We run machine-learning courses on customers' premises and build our own teaching rigs in a small workshop.
We want a table-top marble labyrinth that a computer learns to play by tilting it, so that a class can watch real learning.

1. We need 20 a year. Parts and outside work should cost no more than 1,200 euro each.
2. The game uses a 12 mm steel ball of 7 g. The playing surface is at least 250 × 200 mm, with at least 30 holes to lose the ball in.
3. A lost ball comes back by itself to the front, where a hand can pick it up.
4. The surface tilts at least 5° each way in both directions. It swings from end to end in 0.2 s, and can be set in steps of 0.05° or finer.
5. Our workstation does the computing and has USB 3 ports. At least 50 times a second it must learn where the ball is, anywhere on the surface, and how far the surface really tilts.
6. Hands need 200 mm of free height above the surface, at any tilt.
7. Ready to run, it fits a case of 500 × 500 × 500 mm inside, leaving out the leads to the workstation and the mains. It weighs under 2.5 kg.
8. It runs from a 12 V adapter and draws at most 15 W. One switch cuts the drives.
9. Students will press a hand on the surface: allow 50 N anywhere. They will also lift the whole thing by its tallest part. Neither may do damage.
10. It works indoors at 10 to 30 °C, up to 6 hours a day.
11. Whatever wears can be changed on site with hand tools.

The designer's answer:

**What the brief asks of the tilt**

The tilting parts will weigh about 0.4 kg. With a radius of gyration near 0.1 m, that is 0.004 kg m². A 12° swing in 0.2 s needs 4 × 0.21 / 0.2² = 21 rad/s², so 0.08 N m. Pivot friction adds 0.03 N m and the ball 0.01 N m. The torque is small; fine steps and little play are the harder part.

**Design decisions**

1. **Two nested frames in a box.** The box carries a frame that tilts left and right, and the frame carries the plate that tilts front and back. Both axes cross 80 mm above the table. A plate on pushers from below would need ball joints in the space where lost balls must roll.

2. **Both servos stay on the box.** A servo directly on each pivot is simpler, but a 12-bit encoder gives 360/4096 = 0.088° a step, which misses 0.05°. The second servo would also ride on the frame and flex its lead.

3. **Cord drives, not cranks.** A crank and rod with 0.1 mm of play in each of two joints loses 0.2 mm at a 120 mm lever, or 0.1°. Instead a 0.8 mm UHMWPE cord runs from a rigid post under the tilting part, four times round a shaft, to a tension spring hooked to the same part. The post's run stays taut, so the servo holds the tilt both ways.
   - Frame: lever 34.7 mm over wrap radius 2.4 mm gives 14.5:1, 0.006° a step and 194°/s.
   - Plate: 42.4 mm over 4.4 mm gives 9.6:1, 0.009° a step and 294°/s.

4. **The spring sets the torque.** At 0.64 N/mm and 28 mm of stretch it pulls 18 N. The cord then slips at 0.44 N m on the frame and 0.65 N m on the plate. With the cord 4 mm too long, 0.38 and 0.55 N m remain, over three times the need. Held to half its 0.2 N m stall torque, as under 6, the servo still gives 1.45 N m through 14.5:1, so slip is the limit in the spring's direction. No tensioner is needed.

5. **Two different shafts.** The frame's cord wraps 7 mm from the front wall, so a 4 mm bar will do: even 84 N, from a servo stalled at full torque, bends it only 0.4 mm at the cord, at 140 MPa where 303 yields at about 240 MPa. The plate's post stands under the frame's axis, so that frame tilt hardly moves the plate. That puts its cord at mid-span of a 324 mm shaft, where a servo stalled without its torque limit pulls about 48 N sideways. An 8 mm bar bends 0.9 mm; a 4 mm bar is 16 times softer and would bend 14 mm under the same pull.

6. **Smart servos.** Each Dynamixel MX-12W holds motor, gears, driver and encoder in one case, which saves the cost of separate drives. Two at 0.6 A each draw 14.4 W. Stalled at full torque they would draw about 19 W, so each servo's torque limit is set to half when it is first powered.

7. **Pine for box, frame and rim.** Walls 7 mm thick and 93 mm high come to 0.4 kg. The same walls in 3 mm aluminium weigh 0.9 kg and cost more to make. All three use one planed thickness, with 3.5 mm gaps between them.

8. **Pivots in soft wood.** Stainless pins with 5 mm journals have 10 mm roots, 5 mm deep in the pine. With 50 N on the middle, each carries 25 N of it: 25/(10 × 5) + 6 × 25 × 5.4/(10 × 5²) = 3.7 MPa. A curved washer clamps one bush on each axis with 18 N, which stops end float and damps the tilt.

9. **The maze.** The surface is 275 × 230 mm, with 40 holes of 13.5 mm and lanes 23 mm apart. Two holes lie over the front shaft. At full tilt the front one leaves only 8 mm above the shaft for a 12 mm ball, so it is flared to 21 mm underneath.

10. **The ball's way home.** A plywood floor falls 1.2° to the right and 2° to the front, to a 19 mm exit and a tray. The ball has 13 mm under the side shaft at the tightest place.

11. **One camera reads ball and tilt.** Four blue markers on the rim show the plate's true angles, so cord slip does no lasting harm. A global shutter does not skew a moving ball. A portal would block two sides, so a single mast stands at the back. The lens is 345 mm above the table and sees the markers within 64° along the length and 56° across, even at full tilt. A 1920 × 1200 image that holds 56° on its short side spans 81° on its long side, so the lens has to be ordered for that. At the 200 mm limit it would need 88°.

12. **Leads.** The hub on the right wall has a fuse, a polarity diode and the switch, which the model leaves out. One lead goes to the side servo and another on to the front servo. The converter sits on the hub. No lead crosses a moving joint.

**Making 20 a year**

- Pine strips: sawn, with 6 mm finger joints cut by a disc cutter, and drilled for the corner screws. The rim has bridle joints.
- Maze board: routed from 3 mm plywood, underside up, so that the flare and countersinks need one set-up. The floor is laser-cut.
- Maze walls: 37 pieces of 17 shapes, printed in resin. Seventeen moulds would never pay for 740 pieces a year.
- Pins, posts, shafts and dished washers: turned in stainless 303. Bushes: turned in acetal, which runs dry.
- Couplers: turned in aluminium 7075-T6 and slit, to forgive misalignment.
- Motor mounts and mast bracket: printed in PLA. Each mount is a half shell, cut 11 mm past the axis. The servo goes in sideways, its open side cools, and the channel takes the torque.
- Mast and boom: sawn 20 × 20 aluminium profile. Seven identical bent steel angles join them to each other, the bracket and the camera plate.
- Camera plate: laser-cut from 5 mm aluminium. Cord springs: coiled from 1 mm stainless wire. Hub: an FR4 circuit board.
- Bought: servos, camera, USB converter, cords, screw eyes and fasteners.

**Assembly and service**

1. Glue the rim, screw on the board, glue in the maze walls and press in the pins.
2. Close the frame round the plate with two screws a corner. Glue the right strip too, but leave the left one dry.
3. Lay both in the open box and close it with the back wall, held by three screws a corner and no glue.
4. Slide each shaft in through the empty seat at its servo's end, then press in that bush.
5. Fit cords and springs from below, then the floor with three screws.
6. Bolt on the drives, mast, boom and camera, in that order, then hub and leads.

For service, three screws free the floor, and the cords and springs are then in reach. Once its leads are unplugged, a drive comes off with its set screw and three flange screws. For the pivots, take off the floor, the cords and the mast with its bracket. The back pivot's screw and six corner screws then free the back wall, and the gimbal lifts out. The left pivot's screw and four corner screws free the frame's left strip, and the plate slides out.

**Check against the brief**

The model that follows doesn't yet have the metal plates asked for under 9, and they hold up its release.

1. Cost: not costed, so parts and outside work have to be priced against the 1,200 euro before release. Pine, the cord drives, the smart servos and printing without moulds serve it.
2. Surface and holes: met, 275 × 230 mm and 40.
3. Ball return: to be tested. The slopes are slight, and plywood may warp. With the left side fully down, the leftmost hole over the side shaft leaves the ball only 11 mm, so it has to roll off the shaft sideways. One hole also drops the ball against the plate's cord spring, which it has to slide past.
4. Tilt: met, ±6° and ±5.5°. Board and frame land on the shafts only at 7.4° or more. Swing time: about 0.1 s by calculation, or 0.15 s if the torque limit halves the speed too, leaving out the servo's own inertia; to be tested. Steps: met at the encoder, 0.009° at worst; friction at such small moves is to be tested.
5. Fifty readings a second: to be tested. The camera is ordered for 55 images a second at 1920 × 1200, about 127 MB/s, which USB 3 carries.
6. Free height: met, 229 mm with one corner fully raised.
7. Case: met, about 410 × 410 × 450 mm over drives and bus leads. Mass: estimated at 1.9 kg, to be weighed.
8. Supply: to be tested at stall. At 0.6 A each the servos draw 14.4 W, but 0.2 N m at stall and 470 rpm unloaded point to over 0.8 A at stall, or 2 × 0.8 × 12 = 19 W. With the torque limit at half, the current at stall is at most half too: 2 × 0.4 × 12 = 10 W. As 0.8 A is a low estimate, both servos are stalled once on an ammeter, and the limit is lowered if they draw 15 W or more. The swing has to be timed with it. The hub's switch cuts both. There is no separate stop button.
9. Hand load: **missed**. In the middle, with the gimbal's own weight and the cords' downward pull, the front frame pin carries about 36 N, and the pine sees about 5.4 MPa, over the 4 MPa I allow. Beside a plate pivot it is worse: one pin there takes nearly all 50 N, which alone gives the pine about 7.5 MPa, so the seat may dent. The bush's seat there is over the limit too: 50/(8 × 4.4) + 6 × 50 × 2.8/(8 × 4.4²) = 6.8 MPa. All four pins and their bushes must sit in metal plates screwed to the wood, not in bare pine. The plates have to fit the 3.5 mm gaps and are to be worked out for the full 50 N at one pivot, with the gimbal's weight and the cords' pull on top. The 3 mm board, with its holes and 12 small screws, is to be tested. A hand near an edge also turns a servo backwards, which needs a trial. Lifting by the mast: 19 N × 0.158 m = 3 N m, or 4 MPa in the bracket's shelf taken as solid; to be tested.
10. Duty: to be tested. PLA softens early, and the mounts hold warm servos.
11. Wear: met for servos, cords and springs; to be tested for the shaft and pivot bushes, which are pressed into pine. In a box glued all round, the pivots would be out of reach. So screws alone hold the back wall and the frame's left strip, and the gimbal and then the plate come out. The back wall carries the mast, so its screwed corners have to pass the lifting test too: if the top two screws take all of the 3 N m, each pulls 3/(2 × 0.078) = 19 N. The strip holds a plate pivot, so its corners have to be tested with the 50 N beside it.

design.py (build123d, millimetres) builds the pieces and their assembly, and ends with product, the parts list, where each made piece names the folder of its shop programs. Its other words: bodies: what moves as one, the first standing still; joins: how the copies of a body hold; joints: a tree, each at 0 in the pose drawn; holds_by: the pair that keeps a setting, or hand, or load; lifts_off: kept on by its weight, or free to be pulled out; flexible: thin and springy; stops: copies that meet at the end of a range; couples: gears, screws, belts and cables; springs: their two ends; cables: drawn only; order: each copy with the way it comes from, and how far; show: about six seconds of the product at work; set: formed after fitting; yearly: how many are made in a year; spec: the ratings, loads, sizes and flows of such a product; drives: what moves each axis; tools: tool points with their payload. Part 1 of 2:

FILE: design.py
"""A wooden marble labyrinth whose two knob shafts are turned by smart servos, under a camera on a mast."""
import math

from build123d import *


# ---------------------------------------------------------------- box
BOX_L, BOX_W, BOX_H = 331, 286, 93
WOOD = 7                                    # walls, frame strips and rim strips
FINGER, GLUE_LINE = 6, 0.05
WALL_SCREW_Z, FRAME_SCREW_Z, CORNER_PILOT = (6, 42, 78), (3, 15), 10        # corner screws, each through the middle of a finger
EDGE_BREAK = 0.6
EXIT_X, EXIT_Z, EXIT_D = 146, 19.5, 19
EXIT_FUNNEL = 2                             # leads the ball out of the corner
FLOOR_T, FLOOR_LOW = 3, 11                  # return floor, and its top at the exit corner
FLOOR_FALL_X, FLOOR_FALL_Y = 1.2, 2         # degrees toward the exit
FLOOR_PLAY, FLOOR_CORNER = 0.5, 8
GROOVE_W, GROOVE_DEEP, GROOVE_END = 3.4, 3, 4       # the floor's groove in the front wall
GROOVE_LAND, FLOOR_NOTCH = 12, 20           # the wall stays solid under the front mount's lowest insert, and the floor's tongue is notched there
CLEAT_L, CLEAT_W, CLEAT_H = 240, 18, 10     # the floor is screwed up to it, and comes out for work on the cords
FLOOR_SCREW_X, FLOOR_SCREW_IN = (-100, 0, 100), 11
TRAY_X, TRAY_L, TRAY_W, TRAY_H, TRAY_R, TRAY_EDGE = 138, 51, 16, 10, 6, 1
POCKET_X, POCKET_L, POCKET_W, POCKET_DEEP, POCKET_R, POCKET_BLEND = 3, 33, 13, 5, 5, 3      # a millimetre wider than the ball
TONGUE_L, TONGUE_H, RELIEF_D = 30, 3, 4.2   # the tray's tongue in the front wall
INSIDE_L, INSIDE_W = BOX_L - 2 * WOOD, BOX_W - 2 * WOOD

# ---------------------------------------------------------------- gimbal
PIVOT_Z = 80
GAP = 3.5                                   # box to frame, and frame to rim
FRAME_L, FRAME_W, FRAME_H = INSIDE_L - 2 * GAP, INSIDE_W - 2 * GAP, 24
RIM_L, RIM_W, RIM_H = FRAME_L - 2 * (WOOD + GAP), FRAME_W - 2 * (WOOD + GAP), 18
TOP = RIM_H / 2                             # tops of frame and rim over the pivots
BOARD_T = 3
FRAME_POSE, PLATE_POSE = 2.2, 2
FRAME_TILT, PLATE_TILT = 6, 5.5             # degrees each way from level
PIN_ROOT, PIN_DEEP, PIN_PROUD = 10, 5, 0.3
PIVOT_BORE, PIN_D, NOSE_D, NOSE_L = 5, 4.95, 4.6, 3     # the nose finds the bush before the finger joints close
PIN_CORE, PIN_TAP, PIVOT_SCREW_L, PIVOT_SCREW_FLANGE = 2.5, 7.5, 6, 6.9
PIVOT_SEAT, PIVOT_SEAT_DEEP, PIVOT_BUSH_L = 8, 5, 4.4   # blind in the front wall, through elsewhere
# At the back of the frame and the left of the plate, a screw and a curved washer clamp the bush endwise with 18 N. That is more than the cord
# can push against the washer, so neither axis floats, and its friction, about 30 N mm, damps the tilt. The opposite pivots slide freely
CURVED_D, CURVED_BORE, CURVED_T, CURVED_FREE, CURVED_H = 10, 5.3, 0.2, 1.2, 0.6
SPACER_D, SPACER_T = 10, GAP - PIN_PROUD - CURVED_H
PIN_L = CURVED_H + SPACER_T + PIVOT_BUSH_L
BUSH_PRESS, LEAD_IN = 0.08, 0.3             # the bushes' bodies and the pins' roots are knurled, to grip in pine
PILOT_D, PILOT_DEEP = 1.3, 13               # for 2 mm wood screws and eyes
BOARD_SCREW_X, BOARD_SCREW_Y = (-110, -50, 50, 110), (-60, 60)
M2_CLEAR, WOOD_SCREW_HEAD = 2.2, 4
PAD, PAD_T, PAD_INSET, DOT_D, DOT_T = 13, 0.3, 2, 8, 0.2

# ---------------------------------------------------------------- maze, from the middle of the playfield
LANE = 23
HOLE_D, BALL_D = 13.5, 12
WALL_W, WALL_H, WALL_R = 5, 6.5, 2.2
PEG_D, PEG_L, PEG_HOLE = 2.5, 2.8, 2.7
HOLE_COLUMNS = [(103, -8, -67), (70.5, -49, -92), (70.5, 15, -27, -78), (70.5, 44, -8, -44, -103), (29, -44), (31, -83),
                (76, -4, -57), (101, 54, 28, -43, -77, -102), (6,), (101, 62, 17, -57), (101, 28, -57, -101), (82, -27, -71)]
HOLES = [((k - 5.5) * LANE, y) for k, column in enumerate(HOLE_COLUMNS) for y in column]
LOW_TRAP, FLARE_D, FLARE_ANGLE = (-LANE / 2, HOLE_COLUMNS[5][1]), 21, 120       # flared underneath, so that the ball passes the front shaft at full tilt
# straight walls by overall length: middle and direction
BARS = {12: [(-118.5, 68.5, 0), (-131, -80, 0)],
        16: [(-3 * LANE, 106.5, 90), (-4 * LANE, 87, 90), (-3 * LANE, 71.5, 90), (-3 * LANE, -106.5, 90), (-LANE, -85, 90), (4 * LANE, -83, 90)],
        18: [(0, 64, 90), (0, 28, 90), (-3 * LANE, 39, 90), (0, -7, 90), (-3 * LANE, -72, 90), (5 * LANE, -105.5, 90), (4 * LANE, 105.5, 90)],
        24: [(-125, 91, 0), (-125, 44.5, 0), (125, 94.5, 0), (-5 * LANE, -4.5, 90), (-4 * LANE, -4.5, 90), (5 * LANE, 63.5, 90)],
        28: [(-3 * LANE, -7, 90), (-2 * LANE, -7, 90), (35, -90, 0)],
        40: [(LANE, -32.5, 90), (0, -73.5, 90)],
        50: [(4 * LANE, -35, 90)]}
START_Y = 89                                # the wall along the first lane
# shaped walls: centre lines; pegs stand under the first and the last point
SHAPES = {"spine": [[(LANE, 5.5), (LANE, 112)], [(LANE, 69.5), (41.5, 69.5)], [(LANE, 41), (69.5, 41)], [(LANE, START_Y), (-2 * LANE, START_Y), (-2 * LANE, 66.5)]],
          "back step": [[(-LANE, 70.5), (-LANE, 42), (-2 * LANE, 42), (-2 * LANE, 28)]],
          "front step": [[(2 * LANE, -24.5), (2 * LANE, -41), (3 * LANE, -41), (3 * LANE, -89.5)]],
          "back left corner": [[(-4 * LANE, 60.5), (-4 * LANE, 23), (-121.5, 23)]],
          "front left corner": [[(-121.5, -36), (-4 * LANE, -36), (-4 * LANE, -91.5)]],
          "middle corner": [[(-LANE, 15.5), (-LANE, -35), (0.5, -35)]],
          "front corner": [[(-2 * LANE, -90.5), (-2 * LANE, -56.5), (-22.5, -56.5)]],
          "finish corner": [[(5 * LANE, 32.5), (5 * LANE, -12.5), (134.5, -12.5)]],
          "tee": [[(3 * LANE, 19.5), (3 * LANE, -18.5)], [(3 * LANE, -6.5), (45.5, -6.5)]],
          "hook": [[(3 * LANE, 62), (3 * LANE, 76), (4 * LANE, 76), (4 * LANE, 10.5)]]}
BALL_OFF = WALL_W / 2 - WALL_R + math.sqrt((BALL_D / 2 + WALL_R) ** 2 - (BALL_D / 2 - WALL_H + WALL_R) ** 2)   # ball to a wall's centre line
BALL_X, BALL_Y = LANE - BALL_OFF, START_Y + BALL_OFF
BALL_RUN = 58                               # along that wall, to the first turn

# ---------------------------------------------------------------- drives; their z runs outward from the box wall, their x along the servo
FRONT_X, FRONT_Z, SIDE_Y, SIDE_Z = -11, 49, -7, 39
SHAFT_D, JOURNAL_D, SHAFT_OUT, SHAFT_SHORT = 4, 3.93, 9, 1
SIDE_BAR = 8
FLAT_L, FLAT_DEEP = 6.5, 0.5
# A shaft goes in through the empty seat at its servo's end; that bush follows from outside, over the journal only
SHAFT_SEAT, SHAFT_BUSH_L, SHAFT_FLANGE_D, SHAFT_FLANGE_T = 9, 6.8, 12, 1
CLIP_D, CLIP_OUT, CLIP_T, CLIP_GROOVE, END_PLAY = 3.2, 7, 0.6, 0.65, 0.3
NEAR_IN, FAR_IN = WOOD + END_PLAY, WOOD + SHAFT_FLANGE_T + END_PLAY     # from the walls' outer faces to a shaft's clips or shoulders
COUPLER_GAP, COUPLER_D, COUPLER_L, COUPLER_FLANGE = 2, 12, 18, 3
SLIT_W, SLIT_WEB, SLIT_FIRST, SLIT_PITCH, SLITS = 0.5, 2, 7.6, 1.6, 4
SET_SCREW_Z, SET_SCREW_L = 3.6, 4
HORN_D, HORN_T, HORN_PCD, HORN_STUB = 22, 4.5, 16, 8
HORN_Z = COUPLER_GAP + COUPLER_L
CASE_Z, CASE_T, CASE_W, CASE_HEAD, CASE_TAIL, CASE_CORNER = HORN_Z + 5, 32, 24, 11.5, 33.5, 3.5
LUG_W, LUG_T, LUG_SPAN, LUG_REACH = 6.6, 4.5, 27, 2.5
NUT_POCKET, NUT_POCKET_DEEP, SEAM = 4.2, 2.3, 0.3
SIDE_LUGS, TAIL_LUGS = (6.5, 14.5, 22.5, 30.5), (-8, 8)
BOSS_D, BOSS_H = 10, 3
SOCKET_X, SOCKET_Y, SOCKET_DEEP = 15, 5.3, 5.5
PLUG_W, PLUG_L, PLUG_H, PIN_PITCH = 3.9, 9.6, 7.7, 2.5              # Molex 5264, three pins
EH_W, EH_L, EH_H = 3.8, 9.5, 6.5                                    # JST EHR-3, at the converter's TTL port
PLUG_KEYS, EH_KEYS, KEY_W, KEY_H, KEY_PLAY = 3.75, 2.5, 0.8, 0.5, 0.15      # two ribs on one side let a plug in one way round only
PLUG_GRIP = 0.06                            # a plug's friction fit in its socket
SHELL_D, SHELL_L, SHELL_CUT, SHELL_END = 50, 63, 11, 3
FLANGE_D, FLANGE_T, FLANGE_PCD = 70, 4, 62
FLANGE_HOLES = [(0, FLANGE_PCD / 2), (-FLANGE_PCD / 2, 0), (0, -FLANGE_PCD / 2)]
CHANNEL = [(SHELL_CUT + 1, 16.2), (2, 16.2), (-1.8, 12.4), (-8.5, 12.4), (-19.4, 1.5)]    # half of the servo's seat
VENT_X, VENT_Y, VENT_D = -7.5, 6.5, 1.5
DISH_D, DISH_TOP, DISH_H, DISH_RIM, DISH_BORE, DISH_SEAT = 15, 10, 3, 0.8, 6.5, 1.4
M3_CLEAR, M4_CLEAR, M5_CLEAR, INSERT_L = 3.4, 4.5, 5.5, 6
WOOD_INSERT_D = {3: 5, 4: 6.5}              # screw-in inserts by their thread
# Each cord runs from a rigid post, under and round its shaft, to one long spring. The post's run stays taut and holds the tilt both ways:
# with the give of shafts and wood, 65 N m/rad (22 Hz) on the frame and 22 N m/rad (19 Hz) on the plate. The spring only keeps the tension
CORD_D, WRAPS, CORD_GRIP = 0.8, 4, 0.08     # braided UHMWPE, 700 N, 15 kN per unit strain, made to length, with spliced ends; its friction on steel
FRAME_WRAP_R, PLATE_WRAP_R = (SHAFT_D + CORD_D) / 2, (SIDE_BAR + CORD_D) / 2
FRAME_WRAP_PITCH, PLATE_WRAP_PITCH = 0.9, 1.8
FRAME_EYE_X, PLATE_EYE_X = 120, LANE        # the frame's post mirrors its eye; the plate's stands under the frame's axis, so that frame tilt moves the plate 0.3 degrees at most
POST_D, POST_H, POST_ROOT, POST_GROOVE, POST_DROP, POST_SCREW_L = 7, 4, 4.2, 2, 1.8, 16
EYE_R, EYE_WIRE, EYE_DROP, EYE_SHANK = 2.5, 1.6, 4.5, 12
# Coiled without initial tension: 18 N and 740 MPa in the hooks, whatever the torque. A millimetre more cord costs 4% of that, so no tensioner is needed
SPRING_D, SPRING_WIRE, SPRING_COILS, SPRING_FREE, SPRING_L = 8, 1, 40, 55, 83
SPRING_RATE = 70000 * SPRING_WIRE ** 4 / (8 * (SPRING_D - SPRING_WIRE) ** 3 * SPRING_COILS)     # N a mm
RING_R, RING_WIRE = 2.5, 1                  # spliced into the cord, so that the hook does not chafe it
CORD_RESERVE = 4                            # the rated torque holds with the cord so much too long
SERVO_SPEED = 470 * 6                       # degrees a second
CORD_EFFICIENCY = 0.9

# ---------------------------------------------------------------- mast, boom and camera
PROFILE, PROFILE_R, CORE_D = 20, 2, 4.2
SLOT = [(2.6, 0), (2.6, 1.8), (5.75, 1.8), (5.75, 3.3), (2.85, 6.2)]        # half of the slot: across, deep
NUT = [(5, 1.8), (5, 3.5), (2.9, 5.6)]
NUT_L = 12
MAST_L, MAST_Z, MAST_TAP, BOOM_L, BOOM_Z = 400, 48, 15, 200, 388
CAP_T, CAP_PIN = 2, 6
ANGLE_LEG, ANGLE_T, ANGLE_R, ANGLE_HOLE, ANGLE_CORNER, SUNK_HEAD = 20, 3, 2, 10, 1.5, 9.3
FOOT_W, FOOT_T, FOOT_LOW, FOOT_HIGH, FOOT_R = 70, 5, 22, 87, 5      # mast bracket
SHELF_T, SHELF_OUT, RIB_T = 8, 48, 4
FOOT_HOLES = [(x, z) for x in (-22, 22) for z in (30, 79)]
MAST_FACE = BOX_W / 2 + FOOT_T
MAST_Y = MAST_FACE + PROFILE / 2
BRACKET_REACH = PROFILE / 2 + ANGLE_HOLE
SHELF_INSERTS = [(-BRACKET_REACH, 0), (BRACKET_REACH, 0), (0, BRACKET_REACH)]
PLATE_L, PLATE_W, PLATE_T, PLATE_R = 60, 50, 5, 5
CAMERA, CAMERA_H, CAMERA_R, CAMERA_HOLES, M2_HEAD = 35, 23, 2, 27, 4.5
CAMERA_COVER, LENS_SCREW_D = 1.5, 3
HOLDER_D, HOLDER_H, LENS_D, LENS_H, LOCK_RING_T = 19, 5, 14.5, 10, 1.5
USB_DROP, USB_PLUG_L, USB_D = 5, 22, 4

# ---------------------------------------------------------------- power hub and leads
HUB_Y, HUB_Z, HUB_L, HUB_W, HUB_T, HUB_R = 96, 56, 57, 48, 1.6, 2
HUB_HOLES = [(x, y) for x in (-24.5, 24.5) for y in (-20, 20)]
HUB_HOLE_D, STANDOFF_D, STANDOFF_L, STANDOFF_STUD, STANDOFF_TAP = 3.2, 6, 10, 6, 7.5
HEADERS = [(3.5, 15), (10, 15), (16.5, 15)]
HEADER_WALL, HEADER_H, HEADER_FLOOR = 0.6, 6, 1.2
U2D2_X, U2D2_W, U2D2_L, U2D2_H, U2D2_WALL, U2D2_BOSS = -11, 18, 48, 15, 1.2, 5
U2D2_RIVETS, U2D2_PORT = (-17, 17), (3.5, 12)
MICRO_W, MICRO_H, MICRO_L, MICRO_Z = 6.9, 1.85, 6, U2D2_BOSS + 2.5      # USB Micro-B
ELBOW_W, ELBOW_T, ELBOW_H, ELBOW_OUT, ELBOW_Z = 11, 7, 10, 16, 6        # its plug is angled, since the socket looks down at the table
BASE, BASE_T, BRIDGE_L, BRIDGE_H, TIE_W, TIE_T = 24, 1.5, 6, 4, 2.5, 0.9
TIE_Z = BRIDGE_H + USB_D / 2 + 0.1          # the leads over a tie base's sticky face
FRONT_TIE, SIDE_TIE, MAST_TIE = (96, 74), (-47, 78), 364
WIRE_D, SLEEVE_D, SLEEVE_L = 1.4, 2.2, 11

ON_Z = (Align.CENTER, Align.CENTER, Align.MIN)
UNDER_Z = (Align.CENTER, Align.CENTER, Align.MAX)


# ================================================================ shared features
def finger_gaps(height, first):
    """Lower and upper z of every other finger, from the top down; first is 0 or 1."""
    tops = range(height - first * FINGER, 0, -2 * FINGER)
    return [(z - FINGER - GLUE_LINE, z + GLUE_LINE) for z in tops]


RIM_SLOT = [((RIM_H - FINGER) / 2 - GLUE_LINE, (RIM_H + FINGER) / 2 + GLUE_LINE)]
RIM_CHEEKS = [(-1, (RIM_H - FINGER) / 2 + GLUE_LINE), ((RIM_H + FINGER) / 2 - GLUE_LINE, RIM_H + 1)]


def strip(length, height, gaps):
    """A board on edge: x along it, y = 0 its outer face, with finger gaps in both ends."""
    with BuildPart() as part:
        with BuildSketch(Plane.XZ):
            Rectangle(length, height, align=(Align.CENTER, Align.MIN))
            for low, high in gaps:
                with Locations((-length / 2, low), (length / 2, low)):
                    Rectangle(2 * WOOD, high - low, align=(Align.CENTER, Align.MIN), mode=Mode.SUBTRACT)
        extrude(amount=-WOOD)
    return part.part


def outer_face(x, z):
    return Location((x, 0, z), (90, 0, 0))


def inner_face(x, z):
    return Location((x, WOOD, z), (-90, 0, 0))


def underside(x):
    return Location((x, WOOD / 2, 0), (180, 0, 0))


def corner_heads(length, heights):
    """Places of the corner screws' heads, on the fingers at both ends of a strip."""
    return [outer_face(s * (length - WOOD) / 2, z) for s in (-1, 1) for z in heights]


def corner_pilots(length, heights, *ends):
    """Places of the corner screws' pilots, in the bottoms of the finger gaps; ends are -1 or 1."""
    return [Location((s * (length / 2 - WOOD), WOOD / 2, z), (0, s * 90, 0)) for s in ends for z in heights]


def floor_middle(x, y):
    """Height of the return floor's middle plane."""
    return FLOOR_LOW - FLOOR_T / 2 + (INSIDE_L / 2 - x) * math.tan(math.radians(FLOOR_FALL_X)) + (INSIDE_W / 2 + y) * math.tan(math.radians(FLOOR_FALL_Y))


def around(length, width, z=0):
    """Places of the front, right, back and left board of a rectangle."""
    return [Location((0, -width / 2, z)), Location((length / 2, 0, z), (0, 0, 90)), Location((0, width / 2, z), (0, 0, 180)), Location((-length / 2, 0, z), (0, 0, -90))]


WALL_AT = dict(zip(("front", "right", "back", "left"), around(BOX_L, BOX_W)))
WALL_LENGTH = {"front": BOX_L, "right": BOX_W, "back": BOX_L, "left": BOX_W}
WALL_GAPS = {side: finger_gaps(BOX_H, int(length == BOX_L)) for side, length in WALL_LENGTH.items()}
# through holes for bushes and brass inserts: along the wall, height, diameter
WALL_HOLES = {"front": [(FRONT_X, FRONT_Z, SHAFT_SEAT), *[(FRONT_X + x, FRONT_Z + y, 5) for x, y in FLANGE_HOLES]],
              "right": [(SIDE_Y, SIDE_Z, SHAFT_SEAT), *[(SIDE_Y + x, SIDE_Z + y, 5) for x, y in FLANGE_HOLES], *[(HUB_Y + x, HUB_Z + y, 4) for x, y in HUB_HOLES]],
              "back": [(-FRONT_X, FRONT_Z, SHAFT_SEAT), (0, PIVOT_Z, PIVOT_SEAT), *[(x, z, 5) for x, z in FOOT_HOLES]],
              "left": [(-SIDE_Y, SIDE_Z, SHAFT_SEAT)]}
RELIEFS = [(TRAY_X + s * (TONGUE_L / 2 - 1.3), TONGUE_H - 1.3) for s in (-1, 1)]


GROOVE_REACH = INSIDE_L / 2 - GROOVE_END - GROOVE_W / 2
GROOVE_STOP = (GROOVE_LAND + GROOVE_W) / 2
GROOVE_ENDS = [[(x, floor_middle(x, -(INSIDE_W + GROOVE_DEEP) / 2)) for x in run] for run in ((-GROOVE_REACH, FRONT_X - GROOVE_STOP), (FRONT_X + GROOVE_STOP, GROOVE_REACH))]


def box_wall(side):
    length = WALL_LENGTH[side]
    with BuildPart() as wall:
        add(strip(length, BOX_H, WALL_GAPS[side]))
        top = wall.faces().sort_by(Axis.Z)[-1].edges()
        chamfer([top.sort_by(Axis.Y)[0], *(top.filter_by(Axis.Y) if length == BOX_L else [])], EDGE_BREAK)
        for x, z, d in WALL_HOLES[side]:
            with Locations(inner_face(x, z)):
                Hole(d / 2, WOOD)
    return wall.part


# ================================================================ box
def make_front_wall():
    with BuildPart() as wall:
        add(box_wall("front"))
        with BuildSketch(Plane.XZ.offset(-WOOD)):
            for (x0, z0), (x1, z1) in GROOVE_ENDS:
                with Locations(((x0 + x1) / 2, (z0 + z1) / 2)):
                    SlotCenterToCenter(math.hypot(x1 - x0, z1 - z0), GROOVE_W, rotation=-FLOOR_FALL_X)
        extrude(amount=GROOVE_DEEP, mode=Mode.SUBTRACT)
        with Locations(inner_face(EXIT_X, EXIT_Z)):
            CounterSinkHole(EXIT_D / 2, EXIT_D / 2 + EXIT_FUNNEL, WOOD, 90)
        with Locations(outer_face(EXIT_X, EXIT_Z)):
            CounterSinkHole(EXIT_D / 2, EXIT_D / 2 + EDGE_BREAK, WOOD, 90)
        with Locations(inner_face(0, PIVOT_Z)):
            Hole(PIVOT_SEAT / 2, PIVOT_SEAT_DEEP)
        with BuildSketch(Plane.XZ):
            with Locations((TRAY_X, 0)):
                Rectangle(TONGUE_L + 2 * GLUE_LINE, 2 * (TONGUE_H + GLUE_LINE))
            with Locations(*RELIEFS):
                Circle(RELIEF_D / 2)
        extrude(amount=-WOOD, mode=Mode.SUBTRACT)
    return wall.part


def make_back_wall():
    """Screwed on without glue, so that the gimbal comes out for work on the pivots."""
    with BuildPart() as wall:
        add(box_wall("back"))
        with Locations(*corner_heads(BOX_L, WALL_SCREW_Z)):
            CounterSinkHole(M2_CLEAR / 2, WOOD_SCREW_HEAD / 2, WOOD, 90)
    return wall.part


def side_wall(side, back):
    """back: the end that meets the back wall, -1 or 1."""
    with BuildPart() as wall:
        add(box_wall(side))
        with Locations(*corner_pilots(BOX_W, WALL_SCREW_Z, back)):
            Hole(PILOT_D / 2, CORNER_PILOT)
    return wall.part


def make_left_wall():
    return side_wall("left", -1)


def make_right_wall():
    return side_wall("right", 1)


FLOOR_X, FLOOR_FRONT, FLOOR_BACK = INSIDE_L / 2 - FLOOR_PLAY, FLOOR_PLAY - INSIDE_W / 2, INSIDE_W / 2 - GROOVE_DEEP - FLOOR_PLAY
CLEAT_LEAN = math.tan(math.radians(FLOOR_FALL_Y))
CLEAT_Y = INSIDE_W / 2 / math.cos(math.radians(FLOOR_FALL_Y)) + FLOOR_T / 2 * CLEAT_LEAN        # the back wall, along the floor's top
CLEAT_SECTION = [(-CLEAT_W, 0), (0, 0), (CLEAT_H * CLEAT_LEAN, CLEAT_H), (-CLEAT_W, CLEAT_H)]
FLOOR_SCREWS = [(x, CLEAT_Y - FLOOR_SCREW_IN) for x in FLOOR_SCREW_X]


def make_return_floor():
    """The gap at the back lets the tongue slide out of its groove."""
    with BuildPart() as floor:
        with BuildSketch():
            with Locations((0, FLOOR_BACK)):
                Rectangle(2 * FLOOR_X, FLOOR_BACK - FLOOR_FRONT, align=(Align.CENTER, Align.MAX))
            with Locations((0, FLOOR_FRONT)):
                Rectangle(2 * (FLOOR_X - FLOOR_CORNER), 2 * GROOVE_DEEP)
            with Locations((FRONT_X, FLOOR_FRONT)):
                Rectangle(FLOOR_NOTCH, GROOVE_DEEP, align=(Align.CENTER, Align.MAX), mode=Mode.SUBTRACT)
        extrude(amount=FLOOR_T)
        with Locations(*[Location((x, y, 0), (180, 0, 0)) for x, y in FLOOR_SCREWS]):
            CounterSinkHole(M2_CLEAR / 2, WOOD_SCREW_HEAD / 2, FLOOR_T, 90)
    return floor.part


def make_floor_cleat():
    """z = 0 lies on the floor; the bevelled edge is glued to the back wall."""
    with BuildPart() as cleat:
        with BuildSketch(Plane.YZ):
            Polygon(*CLEAT_SECTION, align=None)
        extrude(amount=CLEAT_L / 2, both=True)
        with Locations(*[(x, -FLOOR_SCREW_IN, CLEAT_H) for x in FLOOR_SCREW_X]):
            Hole(PILOT_D / 2, CLEAT_H)
    return cleat.part


def make_ball_tray():
    with BuildPart() as tray:
        with BuildSketch() as outline:
            Rectangle(TRAY_L, TRAY_W, align=(Align.CENTER, Align.MAX))
            fillet(outline.vertices().group_by(Axis.Y)[0], TRAY_R)
        extrude(amount=TRAY_H)
        fillet(tray.edges().group_by(Axis.Z)[-1].sort_by(Axis.Y)[:-1], TRAY_EDGE)
        with BuildSketch(Plane.XY.offset(TRAY_H)):
            with Locations((POCKET_X, 0)):
                RectangleRounded(POCKET_L, 2 * POCKET_W, POCKET_R)
        extrude(amount=-POCKET_DEEP, mode=Mode.SUBTRACT)
        fillet([e for e in tray.edges().filter_by_position(Axis.Z, TRAY_H - POCKET_DEEP - 0.1, TRAY_H - POCKET_DEEP + 0.1)
                if e.center().Y < -1 and e.bounding_box().size.Z < 0.1], POCKET_BLEND)
        with BuildSketch():
            Rectangle(TONGUE_L, WOOD, align=(Align.CENTER, Align.MIN))
            with Locations((-TONGUE_L / 2, RELIEF_D / 2), (TONGUE_L / 2, RELIEF_D / 2)):
                Circle(RELIEF_D / 2, mode=Mode.SUBTRACT)
        extrude(amount=TONGUE_H)
    return tray.part


# ================================================================ gimbal
def make_frame_long_strip():
    with BuildPart() as part:
        add(strip(FRAME_L, FRAME_H, finger_gaps(FRAME_H, 1)))
        with Locations(outer_face(0, FRAME_H - TOP)):
            Hole(PIN_ROOT / 2, PIN_DEEP)
        with Locations(underside(-FRAME_EYE_X), underside(FRAME_EYE_X)):
            Hole(PILOT_D / 2, PILOT_DEEP)
        with Locations(*corner_pilots(FRAME_L, FRAME_SCREW_Z, -1, 1)):
            Hole(PILOT_D / 2, CORNER_PILOT)
    return part.part


def make_frame_short_strip():
    with BuildPart() as part:
        add(strip(FRAME_W, FRAME_H, finger_gaps(FRAME_H, 0)))
        with Locations(inner_face(0, FRAME_H - TOP)):
            Hole(PIVOT_SEAT / 2, WOOD)
        with Locations(*corner_heads(FRAME_W, FRAME_SCREW_Z)):
            CounterSinkHole(M2_CLEAR / 2, WOOD_SCREW_HEAD / 2, WOOD, 90)
    return part.part


RIM_LONG_PILOTS = sorted([*BOARD_SCREW_X, -PLATE_EYE_X, 0, PLATE_EYE_X])


def make_rim_long_strip():
    with BuildPart() as part:
        add(strip(RIM_L, RIM_H, RIM_SLOT))
        with Locations(*[underside(x) for x in RIM_LONG_PILOTS]):
            Hole(PILOT_D / 2, PILOT_DEEP)
    return part.part


def make_rim_short_strip():
    with BuildPart() as part:
        add(strip(RIM_W, RIM_H, RIM_CHEEKS))
        with Locations(outer_face(0, RIM_H - TOP)):
            Hole(PIN_ROOT / 2, PIN_DEEP)
        with Locations(*[underside(y) for y in BOARD_SCREW_Y]):
            Hole(PILOT_D / 2, PILOT_DEEP)
    return part.part


RIM_X, RIM_Y = (RIM_L - WOOD) / 2, (RIM_W - WOOD) / 2       # the rim's centre lines
BOARD_SCREWS = [(x, s * RIM_Y) for s in (-1, 1) for x in BOARD_SCREW_X] + [(s * RIM_X, y) for s in (-1, 1) for y in BOARD_SCREW_Y]
BOARD_EYE, BOARD_POST = (PLATE_EYE_X, -RIM_Y), (0, RIM_Y)
PEGS = [(x + s * (length - WALL_W) / 2 * (turn == 0), y + s * (length - WALL_W) / 2 * (turn == 90)) for length, places in BARS.items() for x, y, turn in places for s in (-1, 1)]
PEGS += [p for runs in SHAPES.values() for p in (runs[0][0], runs[-1][-1])]


def make_maze_board():
    with BuildPart() as board:
        with BuildSketch():
            Rectangle(RIM_L, RIM_W)
        extrude(amount=-BOARD_T)
        with Locations(*HOLES):
            Hole(HOLE_D / 2)
        with Locations(Location((*LOW_TRAP, -BOARD_T), (180, 0, 0))):
            CounterSinkHole(HOLE_D / 2, FLARE_D / 2, BOARD_T, FLARE_ANGLE)
        with Locations(*PEGS):
            Hole(PEG_HOLE / 2)
        with Locations(BOARD_EYE, BOARD_POST):
            Hole(M2_CLEAR / 2)
        with Locations(*[Location((x, y, -BOARD_T), (180, 0, 0)) for x, y in BOARD_SCREWS]):
            CounterSinkHole(M2_CLEAR / 2, WOOD_SCREW_HEAD / 2, BOARD_T, 90)
    return board.part


def maze_wall(runs, origin=(0, 0)):
    """A round-topped wall along centre lines, with a peg under each far end."""
    runs = [[Vector(*p) - Vector(*origin) for p in run] for run in runs]
    with BuildPart() as wall:
        with BuildSketch():
            for run in runs:
                for a, b in zip(run, run[1:]):
                    SlotCenterPoint((a + b) / 2, b, WALL_W)
        extrude(amount=WALL_H)
        fillet(wall.edges().group_by(Axis.Z)[-1], WALL_R)
        with Locations(runs[0][0], runs[-1][-1]):
            Cylinder(PEG_D / 2, PEG_L, align=UNDER_Z)
        chamfer(wall.edges().group_by(Axis.Z)[0], LEAD_IN)
    return wall.part


def straight_wall(length):
    return maze_wall([[((WALL_W - length) / 2, 0), ((length - WALL_W) / 2, 0)]])


def shaped_wall(name):
    return maze_wall(SHAPES[name], SHAPES[name][0][0])


def make_maze_wall_12():
    return straight_wall(12)


def make_maze_wall_16():
    return straight_wall(16)


def make_maze_wall_18():
    return straight_wall(18)


def make_maze_wall_24():
    return straight_wall(24)


def make_maze_wall_28():
    return straight_wall(28)


def make_maze_wall_40():
    return straight_wall(40)


def make_maze_wall_50():
    return straight_wall(50)


def make_maze_spine():
    return shaped_wall("spine")


def make_maze_back_step():
    return shaped_wall("back step")


def make_maze_front_step():
    return shaped_wall("front step")


def make_maze_back_left_corner():
    return shaped_wall("back left corner")


def make_maze_front_left_corner():
    return shaped_wall("front left corner")


def make_maze_middle_corner():
    return shaped_wall("middle corner")


def make_maze_front_corner():
    return shaped_wall("front corner")


def make_maze_finish_corner():
    return shaped_wall("finish corner")


def make_maze_tee():
    return shaped_wall("tee")


def make_maze_hook():
    return shaped_wall("hook")


def flanged_bush(seat, length, flange_d, flange_t, bore):
    """The flange stands on z = 0, the body points down."""
    with BuildPart() as bush:
        Cylinder(flange_d / 2, flange_t, align=ON_Z)
        Cylinder((seat + BUSH_PRESS) / 2, length, align=UNDER_Z)
        chamfer(bush.edges().group_by(Axis.Z)[0], LEAD_IN)
        with Locations(Pos(0, 0, flange_t), Location((0, 0, -length), (180, 0, 0))):
            CounterSinkHole(bore / 2, bore / 2 + LEAD_IN, flange_t + length, 90)
    return bush.part


def make_pivot_bush():
    return flanged_bush(PIVOT_SEAT, PIVOT_BUSH_L, SPACER_D, SPACER_T, PIVOT_BORE)


def make_pivot_pin():
    """z = 0 is the root's outer face; the journal points up."""
    root, journal, nose, low, step = (PIN_ROOT + BUSH_PRESS) / 2, PIN_D / 2, NOSE_D / 2, -PIN_DEEP - PIN_PROUD, PIN_L - NOSE_L
    with BuildPart() as pin:
        with BuildSketch(Plane.XZ):
            Polygon((0, low), (root - LEAD_IN, low), (root, low + LEAD_IN), (root, 0), (journal, 0), (journal, step - LEAD_IN), (nose, step),
                    (nose, PIN_L - LEAD_IN), (nose - LEAD_IN, PIN_L), (0, PIN_L), align=None)
        revolve(axis=Axis.Z)
        with Locations((0, 0, PIN_L)):
            CounterBoreHole(PIN_CORE / 2, 3 / 2, PIN_TAP)
    return pin.part


def make_shaft_bush():
    return flanged_bush(SHAFT_SEAT, SHAFT_BUSH_L, SHAFT_FLANGE_D, SHAFT_FLANGE_T, SHAFT_D)


# ================================================================ drives
def drive_shaft(span, middle):
    """z = 0 at the outer face of the servo's wall; the shaft crosses the box toward -z. middle: radius and inset from the journal of each corner at one end of the bar."""
    low, near, far, journal = SHAFT_SHORT - span, -NEAR_IN, FAR_IN - span, JOURNAL_D / 2
    with BuildPart() as shaft:
        with BuildSketch(Plane.XZ):
            Polygon((0, low), (journal - LEAD_IN, low), (journal, low + LEAD_IN), (journal, far), *[(r, far + inset) for r, inset in middle], *[(r, near - inset) for r, inset in reversed(middle)],
                    (journal, near), (journal, SHAFT_OUT - LEAD_IN), (journal - LEAD_IN, SHAFT_OUT), (0, SHAFT_OUT), align=None)
        revolve(axis=Axis.Z)
        with Locations((SHAFT_D / 2 - FLAT_DEEP, 0, SHAFT_OUT)):
            Box(SHAFT_D, SHAFT_D, FLAT_L, align=(Align.MIN, Align.CENTER, Align.MAX), mode=Mode.SUBTRACT)
    return shaft.part


def make_front_shaft():
    return drive_shaft(BOX_W, [(CLIP_D / 2, 0), (CLIP_D / 2, CLIP_GROOVE), (SHAFT_D / 2, CLIP_GROOVE)])


def make_side_shaft():
    return drive_shaft(BOX_L, [(SIDE_BAR / 2 - LEAD_IN, 0), (SIDE_BAR / 2, LEAD_IN)])


def make_beam_coupler():
    """The flange mates with the Dynamixel horn: four M2 on a 16 mm circle."""
    with BuildPart() as coupler:
        Cylinder(COUPLER_D / 2, COUPLER_L, align=ON_Z)
        chamfer(coupler.edges().group_by(Axis.Z)[0], LEAD_IN)
        with Locations((0, 0, COUPLER_L)):
            Cylinder(HORN_D / 2, COUPLER_FLANGE, align=UNDER_Z)
            with PolarLocations(HORN_PCD / 2, 4, 45):
                Hole(M2_CLEAR / 2, COUPLER_FLANGE)
        with Locations(Rot(180, 0, 0)):
            CounterSinkHole(SHAFT_D / 2, SHAFT_D / 2 + LEAD_IN, COUPLER_L, 90)
        with Locations(Location((COUPLER_D / 2, 0, SET_SCREW_Z), (0, 90, 0))):
            Hole(3 / 2, COUPLER_D / 2)
        for k in range(SLITS):
            with Locations((0, 0, SLIT_FIRST + k * SLIT_PITCH)):
                with PolarLocations(SLIT_WEB / 2, 2, 90 * k):
                    Box(COUPLER_D, COUPLER_D, SLIT_W, align=(Align.MIN, Align.CENTER, Align.MIN), mode=Mode.SUBTRACT)
    return coupler.part


def make_motor_mount():
    with BuildPart() as mount:
        Cylinder(SHELL_D / 2, SHELL_L, align=ON_Z)
        fillet(mount.edges().group_by(Axis.Z)[-1], 1)
        Cylinder(FLANGE_D / 2, FLANGE_T, align=ON_Z)
        split(bisect_by=Plane.YZ.offset(SHELL_CUT), keep=Keep.BOTTOM)
        with BuildSketch():
            Polygon(*CHANNEL, *[(x, -y) for x, y in reversed(CHANNEL)], align=None)
        extrude(amount=SHELL_L - SHELL_END, mode=Mode.SUBTRACT)
        with Locations(*[(x, y, FLANGE_T) for x, y in FLANGE_HOLES]):
            Hole(M4_CLEAR / 2, FLANGE_T)
        with Locations((0, 0, SHELL_L)):
            Hole(M3_CLEAR / 2, SHELL_END)
            with Locations((VENT_X, -VENT_Y), (VENT_X, VENT_Y)):
                Hole(VENT_D / 2, SHELL_END)
    return mount.part


def make_dished_washer():
    with BuildPart() as washer:
        with BuildSketch(Plane.XZ):
            Polygon((0, 0), (DISH_D / 2, 0), (DISH_D / 2, DISH_RIM), (DISH_TOP / 2, DISH_H), (0, DISH_H), align=None)
        revolve(axis=Axis.Z)
        with Locations((0, 0, DISH_H)):
            CounterBoreHole(M3_CLEAR / 2, DISH_BORE / 2, DISH_H - DISH_SEAT, DISH_H)
    return washer.part


def make_cord_post():
    """z = 0 lies on the wood; the cord's eye sits in the groove."""
    with BuildPart() as post:
        with BuildSketch(Plane.XZ):
            Rectangle(POST_D / 2, POST_H, align=(Align.MIN, Align.MIN))
            with Locations((POST_ROOT / 2 + POST_GROOVE, POST_DROP)):
                SlotOverall(2 * POST_GROOVE, POST_GROOVE, mode=Mode.SUBTRACT)
        revolve(axis=Axis.Z)
        with Locations((0, 0, POST_H)):
            CounterSinkHole(M2_CLEAR / 2, WOOD_SCREW_HEAD / 2, POST_H, 90)
    return post.part


def make_cord_spring():
    with BuildPart() as spring:
        with BuildSketch():
            Circle(SPRING_D / 2)
            Circle(SPRING_D / 2 - SPRING_WIRE, mode=Mode.SUBTRACT)
        extrude(amount=SPRING_L)
    return spring.part


# ================================================================ mast, boom and camera
def profile_section():
    """20 x 20 profile with four slots for M5 slot nuts."""
    half = [(PROFILE / 2 - deep, across) for across, deep in SLOT]
    with BuildSketch() as section:
        RectangleRounded(PROFILE, PROFILE, PROFILE_R)
        with PolarLocations(0, 4):
            Polygon(*half, *[(x, -y) for x, y in reversed(half)], align=None, mode=Mode.SUBTRACT)
        Circle(CORE_D / 2, mode=Mode.SUBTRACT)
    return section.sketch


def make_mast():
    with BuildPart() as mast:
        extrude(profile_section(), amount=MAST_L)
        with Locations(Rot(180, 0, 0)):
            Hole(5 / 2, MAST_TAP)
    return mast.part


def make_boom():
    with BuildPart() as boom:
        extrude(profile_section(), amount=BOOM_L)
    return boom.part


ANGLE_HOLES = [Location((ANGLE_HOLE, 0, ANGLE_T)), Location((ANGLE_T, 0, ANGLE_HOLE), (0, 90, 0))]


def make_angle_bracket():
    with BuildPart() as bracket:
        with BuildSketch(Plane.XZ) as side:
            Polygon((0, 0), (ANGLE_LEG, 0), (ANGLE_LEG, ANGLE_T), (ANGLE_T, ANGLE_T), (ANGLE_T, ANGLE_LEG), (0, ANGLE_LEG), align=None)
            fillet(side.vertices().sort_by_distance((ANGLE_T, ANGLE_T, 0))[0], ANGLE_R)
            fillet(side.vertices().sort_by_distance((0, 0, 0))[0], ANGLE_R + ANGLE_T)
        extrude(amount=PROFILE / 2, both=True)
        fillet(bracket.edges().filter_by(Axis.Z).group_by(Axis.X)[-1] + bracket.edges().filter_by(Axis.X).group_by(Axis.Z)[-1], ANGLE_CORNER)
        with Locations(*ANGLE_HOLES):
            Cone(M5_CLEAR / 2, SUNK_HEAD / 2, (SUNK_HEAD - M5_CLEAR) / 2, align=UNDER_Z, mode=Mode.SUBTRACT)
            Hole(M5_CLEAR / 2, ANGLE_T)
    return bracket.part


def make_mast_bracket():
    """y = 0 lies on the back wall, z = 0 is the shelf that the mast stands on."""
    low, high, mast = FOOT_LOW - MAST_Z, FOOT_HIGH - MAST_Z, FOOT_T + PROFILE / 2
    with BuildPart() as bracket:
        with BuildSketch(Plane.XZ):
            with Locations((0, (low + high) / 2)):
                RectangleRounded(FOOT_W, high - low, FOOT_R)
        extrude(amount=-FOOT_T)
        with BuildSketch() as shelf:
            Rectangle(FOOT_W, SHELF_OUT, align=(Align.CENTER, Align.MIN))
            fillet(shelf.vertices().group_by(Axis.Y)[-1], FOOT_R)
        extrude(amount=-SHELF_T)
        with BuildSketch(Plane.YZ.offset(-FOOT_W / 2), Plane.YZ.offset(FOOT_W / 2 - RIB_T)):
            Polygon((FOOT_T, -SHELF_T), (FOOT_T, low + FOOT_R), (SHELF_OUT - 2 * FOOT_R, -SHELF_T), align=None)
        extrude(amount=RIB_T)
        with Locations(*[Location((x, FOOT_T, z - MAST_Z), (-90, 0, 0)) for x, z in FOOT_HOLES]):
            Hole(M4_CLEAR / 2, FOOT_T)
        with Locations((0, mast, 0)):
            Hole(M5_CLEAR / 2, SHELF_T)
            with Locations(*SHELF_INSERTS):
                Hole(6 / 2, SHELF_T)
    return bracket.part


CAMERA_SCREWS = [(x * CAMERA_HOLES / 2, y * CAMERA_HOLES / 2) for x in (-1, 1) for y in (-1, 1)]


def make_camera_plate():
    with BuildPart() as plate:
        with BuildSketch():
            RectangleRounded(PLATE_L, PLATE_W, PLATE_R)
        extrude(amount=-PLATE_T)
        with Locations((-BRACKET_REACH, 0), (BRACKET_REACH, 0)):
            Hole(5 / 2)
        with Locations(*CAMERA_SCREWS):
            CounterSinkHole(M2_CLEAR / 2, M2_HEAD / 2, PLATE_T, 90)
    return plate.part


def make_power_hub_board():
    # the circuit is a plain fused and switched 12 V feed
    with BuildPart() as board:
        with BuildSketch():
            RectangleRounded(HUB_L, HUB_W, HUB_R)
            with Locations(*HUB_HOLES):
                Circle(HUB_HOLE_D / 2, mode=Mode.SUBTRACT)
            with Locations(*[(U2D2_X, y) for y in U2D2_RIVETS]):
                Circle(M2_CLEAR / 2, mode=Mode.SUBTRACT)
        extrude(amount=HUB_T)
    return board.part


# ================================================================ bought units
def plug_outline(width, length, keys, play=0):
    """A bus plug or, with play at its ribs, its socket, seen along the pins."""
    with BuildSketch() as outline:
        Rectangle(width, length)
        with Locations((width / 2, -keys), (width / 2, keys)):
            Rectangle(2 * (KEY_H + play), KEY_W + 2 * play)
    return outline.sketch


def seam_line(outline):
    """The fine groove along an outline, where two shells meet."""
    with BuildSketch() as line:
        add(outline)
        offset(amount=-SEAM, kind=Kind.INTERSECTION, mode=Mode.SUBTRACT)
    return line.sketch


def make_servo_case():
    """Dynamixel MX-12W; z = 0 is the face behind the horn."""
    half = CASE_W / 2
    holes = [(x, s * LUG_SPAN / 2) for x in SIDE_LUGS for s in (-1, 1)] + [(CASE_TAIL + LUG_REACH, y) for y in TAIL_LUGS]
    with BuildPart() as case:
        with BuildSketch() as body:
            with Locations((-CASE_HEAD, 0)):
                Rectangle(CASE_HEAD + CASE_TAIL, CASE_W, align=(Align.MIN, Align.CENTER))
            chamfer(body.vertices().group_by(Axis.X)[0], CASE_CORNER)
            chamfer(body.vertices().group_by(Axis.X)[-1], 1.5)
        extrude(amount=CASE_T)
        for z in (LUG_T, CASE_T - LUG_T - SEAM):
            extrude(Pos(0, 0, z) * seam_line(body.sketch), amount=SEAM, mode=Mode.SUBTRACT)
        with BuildSketch(Plane.XY, Plane.XY.offset(CASE_T - LUG_T)):
            with Locations(*[(x, 0) for x in SIDE_LUGS]):
                RectangleRounded(LUG_W, LUG_SPAN + 2 * LUG_REACH, 1.5)
            with Locations(*[(CASE_TAIL, y) for y in TAIL_LUGS]):
                RectangleRounded(4 * LUG_REACH, LUG_W, 1.5)
            with Locations((sum(SIDE_LUGS) / 4, 0)):
                Rectangle(SIDE_LUGS[-1] - SIDE_LUGS[0], LUG_SPAN + 2)
            with Locations(*holes):
                Circle(1, mode=Mode.SUBTRACT)
        extrude(amount=LUG_T)
        with BuildSketch(Plane.XY.offset(LUG_T - NUT_POCKET_DEEP)):     # pockets for nuts behind the lugs
            with Locations(*[(x, s * (half + NUT_POCKET / 2)) for x in SIDE_LUGS for s in (-1, 1)], *[(CASE_TAIL + NUT_POCKET / 2, y) for y in TAIL_LUGS]):
                Rectangle(NUT_POCKET, NUT_POCKET)
        extrude(amount=CASE_T - 2 * (LUG_T - NUT_POCKET_DEEP), mode=Mode.SUBTRACT)
        with BuildSketch(Plane.XY.offset(CASE_T)):      # rear cover, cable clip and its guides
            RectangleRounded(2 * CASE_HEAD - 3, CASE_W - 4, 3)
            with Locations((25, 0)):
                Rectangle(7, 7)
            with Locations((26, -half + 3), (26, half - 3)):
                Rectangle(9, 2)
        extrude(amount=BOSS_H - 0.5)
        with BuildSketch():                             # gear cover
            with Locations((22, 0)):
                RectangleRounded(20, CASE_W - 4, 3)
        extrude(amount=-BOSS_H)
        with Locations((0, 0, CASE_T)):
            Cylinder(BOSS_D / 2, BOSS_H, align=ON_Z)
        for y in (-SOCKET_Y, SOCKET_Y):
            extrude(Pos(SOCKET_X, y, CASE_T) * plug_outline(PLUG_W, PLUG_L, PLUG_KEYS, KEY_PLAY), amount=-SOCKET_DEEP, mode=Mode.SUBTRACT)
        with Locations((0, 0, CASE_T + BOSS_H)):
            Hole(3 / 2, 8)
        with Locations(Rot(180, 0, 0)):
            Hole(HORN_STUB / 2 + 0.03, HORN_STUB)
        with BuildSketch(Plane.YZ.offset(CASE_TAIL)):   # label recess
            with Locations((0, CASE_T / 2)):
                RectangleRounded(14, 18, 2)
        extrude(amount=-0.4, mode=Mode.SUBTRACT)
    return case.part


def make_servo_horn():
    with BuildPart() as horn:
        Cylinder(HORN_D / 2, HORN_T, align=ON_Z)
        Cylinder(HORN_STUB / 2, CASE_Z - HORN_Z + HORN_STUB - 0.1, align=ON_Z)
        with PolarLocations(HORN_PCD / 2, 4, 45):
            Hole(1)
    return horn.part


def make_camera():
    """z = 0 is the mounting face; the lens looks down."""
    with BuildPart() as camera:
        with BuildSketch() as outline:
            RectangleRounded(CAMERA, CAMERA, CAMERA_R)
        extrude(amount=-CAMERA_H)
        chamfer(camera.edges().group_by(Axis.Z)[0], 0.6)
        extrude(Pos(0, 0, CAMERA_COVER - CAMERA_H) * seam_line(outline.sketch), amount=SEAM, mode=Mode.SUBTRACT)
        with Locations((0, 0, -CAMERA_H)):
            Cylinder(HOLDER_D / 2, HOLDER_H, align=UNDER_Z)
        with Locations(Location((HOLDER_D / 2, 0, -CAMERA_H - HOLDER_H / 2), (0, 90, 0))):
            Cylinder(LENS_SCREW_D / 2, LENS_SCREW_D)      # head of the focus lock screw
        with Locations(Location((0, 0, -CAMERA_H - HOLDER_H), (180, 0, 0))):
            Hole(12 / 2, HOLDER_H + 2)                    # M12 x 0.5 lens thread
        with Locations(*CAMERA_SCREWS):
            Hole(1, 6.5)
        with BuildSketch(Plane.YZ.offset(-CAMERA / 2)):
            with Locations((0, -USB_DROP)):
                SlotOverall(8.3, 2.5)                   # USB-C socket
        extrude(amount=6.5, mode=Mode.SUBTRACT)
        with Locations(*[Rot(0, 0, turn) * Location((x, -CAMERA / 2, 3.5 - CAMERA_H), (90, 0, 0)) for turn in range(0, 360, 90) for x in (-4.5, 4.5)]):
            Hole(0.8, 0.5)                              # case screws
    return camera.part


def make_camera_lens():
    with BuildPart() as lens:
        Cylinder(12 / 2, HOLDER_H + 2, align=UNDER_Z)
        with Locations((0, 0, -HOLDER_H - 2)):
            Cylinder(LENS_D / 2, LENS_H - 2, align=UNDER_Z)
        chamfer(lens.edges().group_by(Axis.Z)[0], 0.6)
        with Locations(Location((0, 0, -HOLDER_H - LENS_H), (180, 0, 0))):
            CounterSinkHole(3.5, 5.5, 1.5, 120)
    return lens.part


def usb_plug(tip, body):
    """The metal tip points to -z; tip and body are width, height, length."""
    with BuildPart() as plug:
        with BuildSketch():
            RectangleRounded(tip[0], tip[1], min(tip[1] / 2 - 0.01, 1.25))
        extrude(amount=-tip[2])
        with BuildSketch():
            RectangleRounded(body[0], body[1], 2.5)
        extrude(amount=body[2] - 6)
        with Locations((0, 0, body[2] - 6)):
            Cone(body[1] / 2 - 0.2, USB_D / 2 + 0.3, 6, align=ON_Z)
        with BuildSketch(*[Plane.XY.offset(body[2] - z) for z in (1.5, 3, 4.5)]):       # grooves of the strain relief
            Circle(body[1] / 2)
            Circle(USB_D / 2 + 0.1, mode=Mode.SUBTRACT)
        extrude(amount=0.6, mode=Mode.SUBTRACT)
    return plug.part


def make_converter_usb_plug():
    """The metal tip points to -z, the lead leaves toward +x."""
    with BuildPart() as plug:
        Box(MICRO_W, MICRO_H + PLUG_GRIP, MICRO_L, align=UNDER_Z)
        with BuildSketch():
            RectangleRounded(ELBOW_W, ELBOW_T, 1.5)
        extrude(amount=ELBOW_H)
        with Locations(Location((0, 0, ELBOW_Z), (0, 90, 0))):
            Cone(ELBOW_T / 2 - 0.3, USB_D / 2 + 0.3, ELBOW_OUT, align=ON_Z)
    return plug.part

def make_converter_case():
    with BuildPart() as case:
        with BuildSketch() as outline:
            RectangleRounded(U2D2_W, U2D2_L, 2)
        extrude(amount=U2D2_H)
        fillet(case.edges().group_by(Axis.Z)[-1], 1)
        extrude(Pos(0, 0, U2D2_H / 2) * seam_line(outline.sketch), amount=SEAM, mode=Mode.SUBTRACT)
        with Locations((0, 0, U2D2_WALL)):
            Box(U2D2_W - 2 * U2D2_WALL, U2D2_L - 2 * U2D2_WALL, U2D2_H - 2 * U2D2_WALL, align=ON_Z, mode=Mode.SUBTRACT)
        with Locations(*[(0, y) for y in U2D2_RIVETS]):
            Cylinder(2.5, U2D2_BOSS, align=ON_Z)
        with Locations(*[(0, y, U2D2_BOSS) for y in U2D2_RIVETS]):
            CounterBoreHole(M2_CLEAR / 2, 1.8, U2D2_BOSS - U2D2_WALL, U2D2_BOSS)
        with Locations((0, U2D2_PORT[1], U2D2_H)):
            Box(14, 13.8, U2D2_WALL, align=UNDER_Z, mode=Mode.SUBTRACT)
        with Locations((0, -U2D2_L / 2, MICRO_Z)):              # USB Micro-B mouth
            Box(8, 2 * U2D2_WALL, 3, mode=Mode.SUBTRACT)
    return case.part


def make_converter_board():
    with BuildPart() as board:
        Box(U2D2_W - 3, U2D2_L - 3, 1.2, align=ON_Z)
        with Locations((0, -4, 1.2)):
            Box(5, 5, 1, align=ON_Z)
        with Locations((0, 4.5 - U2D2_L / 2, 1.2)):
            Box(7.5, 6, 2.6, align=ON_Z)
        with Locations((0, -U2D2_L / 2, MICRO_Z - U2D2_BOSS)):
            Box(MICRO_W, 2 * MICRO_L + 0.4, MICRO_H, mode=Mode.SUBTRACT)
    return board.part


def make_converter_sockets():
    """JST EH headers: three pins for the TTL bus, four for RS-485."""
    height = U2D2_H - U2D2_BOSS - 1.2
    with BuildPart() as sockets:
        Box(13.6, 13.4, height, align=ON_Z)
        for x, length in ((U2D2_PORT[0], EH_L), (-U2D2_PORT[0], EH_L + PIN_PITCH)):
            extrude(Pos(x, 0, height) * plug_outline(EH_W, length, EH_KEYS, KEY_PLAY), amount=-SOCKET_DEEP, mode=Mode.SUBTRACT)
    return sockets.part


def make_bus_header():
    with BuildPart() as header:
        Box(PLUG_W + 2 * HEADER_WALL, PLUG_L + 2 * HEADER_WALL, HEADER_H, align=ON_Z)
        extrude(Pos(0, 0, HEADER_FLOOR) * plug_outline(PLUG_W, PLUG_L, PLUG_KEYS, KEY_PLAY), amount=HEADER_H, mode=Mode.SUBTRACT)
    return header.part


def keyed_plug(width, length, height, keys):
    with BuildPart() as plug:
        extrude(plug_outline(width + PLUG_GRIP, length, keys), amount=height)
        with Locations(*[(0, k * PIN_PITCH, height) for k in (-1, 0, 1)]):
            Box(2.4, 1.8, 2, align=UNDER_Z, mode=Mode.SUBTRACT)
    return plug.part


def make_bus_plug():
    return keyed_plug(PLUG_W, PLUG_L, PLUG_H, PLUG_KEYS)


def make_converter_bus_plug():
    return keyed_plug(EH_W, EH_L, EH_H, EH_KEYS)


def make_standoff():
    with BuildPart() as standoff:
        with BuildSketch():
            RegularPolygon(STANDOFF_D / 2, 6, major_radius=False)
        extrude(amount=STANDOFF_L)
        Cylinder(3 / 2, STANDOFF_STUD, align=UNDER_Z)
        with Locations((0, 0, STANDOFF_L)):
            Hole(3 / 2, STANDOFF_TAP)
    return standoff.part


def make_tie_base():
    """The lead runs along x, the tie's tunnel along y."""
    with BuildPart() as base:
        with BuildSketch():
            RectangleRounded(BASE, BASE, 1.5)
        extrude(amount=BASE_T)
        with BuildSketch(Plane.XY.offset(BASE_T)):
            Rectangle(BASE - 6, BASE - 6)
        with BuildSketch(Plane.XY.offset(BRIDGE_H)):
            Rectangle(BRIDGE_L + 2, BRIDGE_L + 2)
        loft()
        with Locations((0, 0, BASE_T)):
            Box(TIE_W + 1, BASE, TIE_T + 0.2, align=ON_Z, mode=Mode.SUBTRACT)
            with Locations((0, -(BASE + BRIDGE_L) / 2), (0, (BASE + BRIDGE_L) / 2)):
                Box(TIE_W + 1, BASE, BRIDGE_H, align=ON_Z, mode=Mode.SUBTRACT)
    return base.part


def cable_tie(width, height, corner):
    """A closed band round x, width by height inside, with its head toward +y."""
    with BuildPart() as tie:
        with BuildSketch(Plane.YZ):
            RectangleRounded(width + 2 * TIE_T, height + 2 * TIE_T, corner + TIE_T)
            RectangleRounded(width, height, corner, mode=Mode.SUBTRACT)
        extrude(amount=TIE_W / 2, both=True)
        with Locations((0, width / 2 + 0.1, height / 2 - 1.5)):
            Box(4.5, 4, 3.5, align=(Align.CENTER, Align.MIN, Align.CENTER))
        with Locations((0, width / 2 + 4, height / 2 - 1.5)):
            Box(TIE_W, 2, TIE_T, align=(Align.CENTER, Align.MIN, Align.CENTER))
    return tie.part


def make_screw_eye():
    """The thread points to +z, the ring hangs under z = 0 in the plane y = 0."""
    with BuildPart() as eye:
        with Locations((0, 0, -EYE_DROP)):
            Torus(EYE_R, EYE_WIRE / 2, rotation=(90, 0, 0))
        with BuildSketch(Plane.XZ):
            Polygon((0, EYE_R - EYE_DROP), (0.6, EYE_R - EYE_DROP), (1, -0.8), (1, EYE_SHANK - 2), (0.1, EYE_SHANK), (0, EYE_SHANK), align=None)
        revolve(axis=Axis.Z)
    return eye.part


def make_cord_ring():
    with BuildPart() as part:
        Torus(RING_R, RING_WIRE / 2, rotation=(0, 90, 0))
    return part.part


def make_end_cap():
    with BuildPart() as cap:
        with BuildSketch():
            RectangleRounded(PROFILE, PROFILE, PROFILE_R)
        extrude(amount=CAP_T)
        fillet(cap.edges().group_by(Axis.Z)[-1], 1)
        Cylinder(CORE_D / 2 + 0.03, CAP_PIN, align=UNDER_Z)
    return cap.part


def make_slot_nut():
    """z = 0 is the profile's face; the slot runs along x."""
    with BuildPart() as nut:
        with BuildSketch(Plane.YZ):
            Polygon(*[(-across, -deep) for across, deep in NUT], *[(across, -deep) for across, deep in reversed(NUT)], align=None)
        extrude(amount=NUT_L / 2, both=True)
        Hole(5 / 2)
    return nut.part


# ================================================================ standard parts
def screw(d, length, head, key=0, top=0, deep=0):
    """head: the outline from the shank up to the axis; key: the hexagon socket, deep under top."""
    with BuildPart() as part:
        with BuildSketch(Plane.XZ):
            Polygon((0, -length), (0.38 * d, -length), (d / 2, 0.12 * d - length), *head, align=None)
        revolve(axis=Axis.Z)
        if key:
            with BuildSketch(Plane.XY.offset(top)):
                RegularPolygon(key / 2, 6, major_radius=False)
            extrude(amount=-deep, mode=Mode.SUBTRACT)
    return part.part


def cap_screw(d, length, head_d, key):
    return screw(d, length, [(d / 2, 0), (head_d / 2, 0), (head_d / 2, 0.9 * d), (head_d / 2 - 0.1 * d, d), (0, d)], key, d, 0.55 * d)


def sunk_screw(d, length, head_d, key):
    return screw(d, length, [(d / 2, (d - head_d) / 2), (head_d / 2, 0), (0, 0)], key, 0, 0.35 * d)
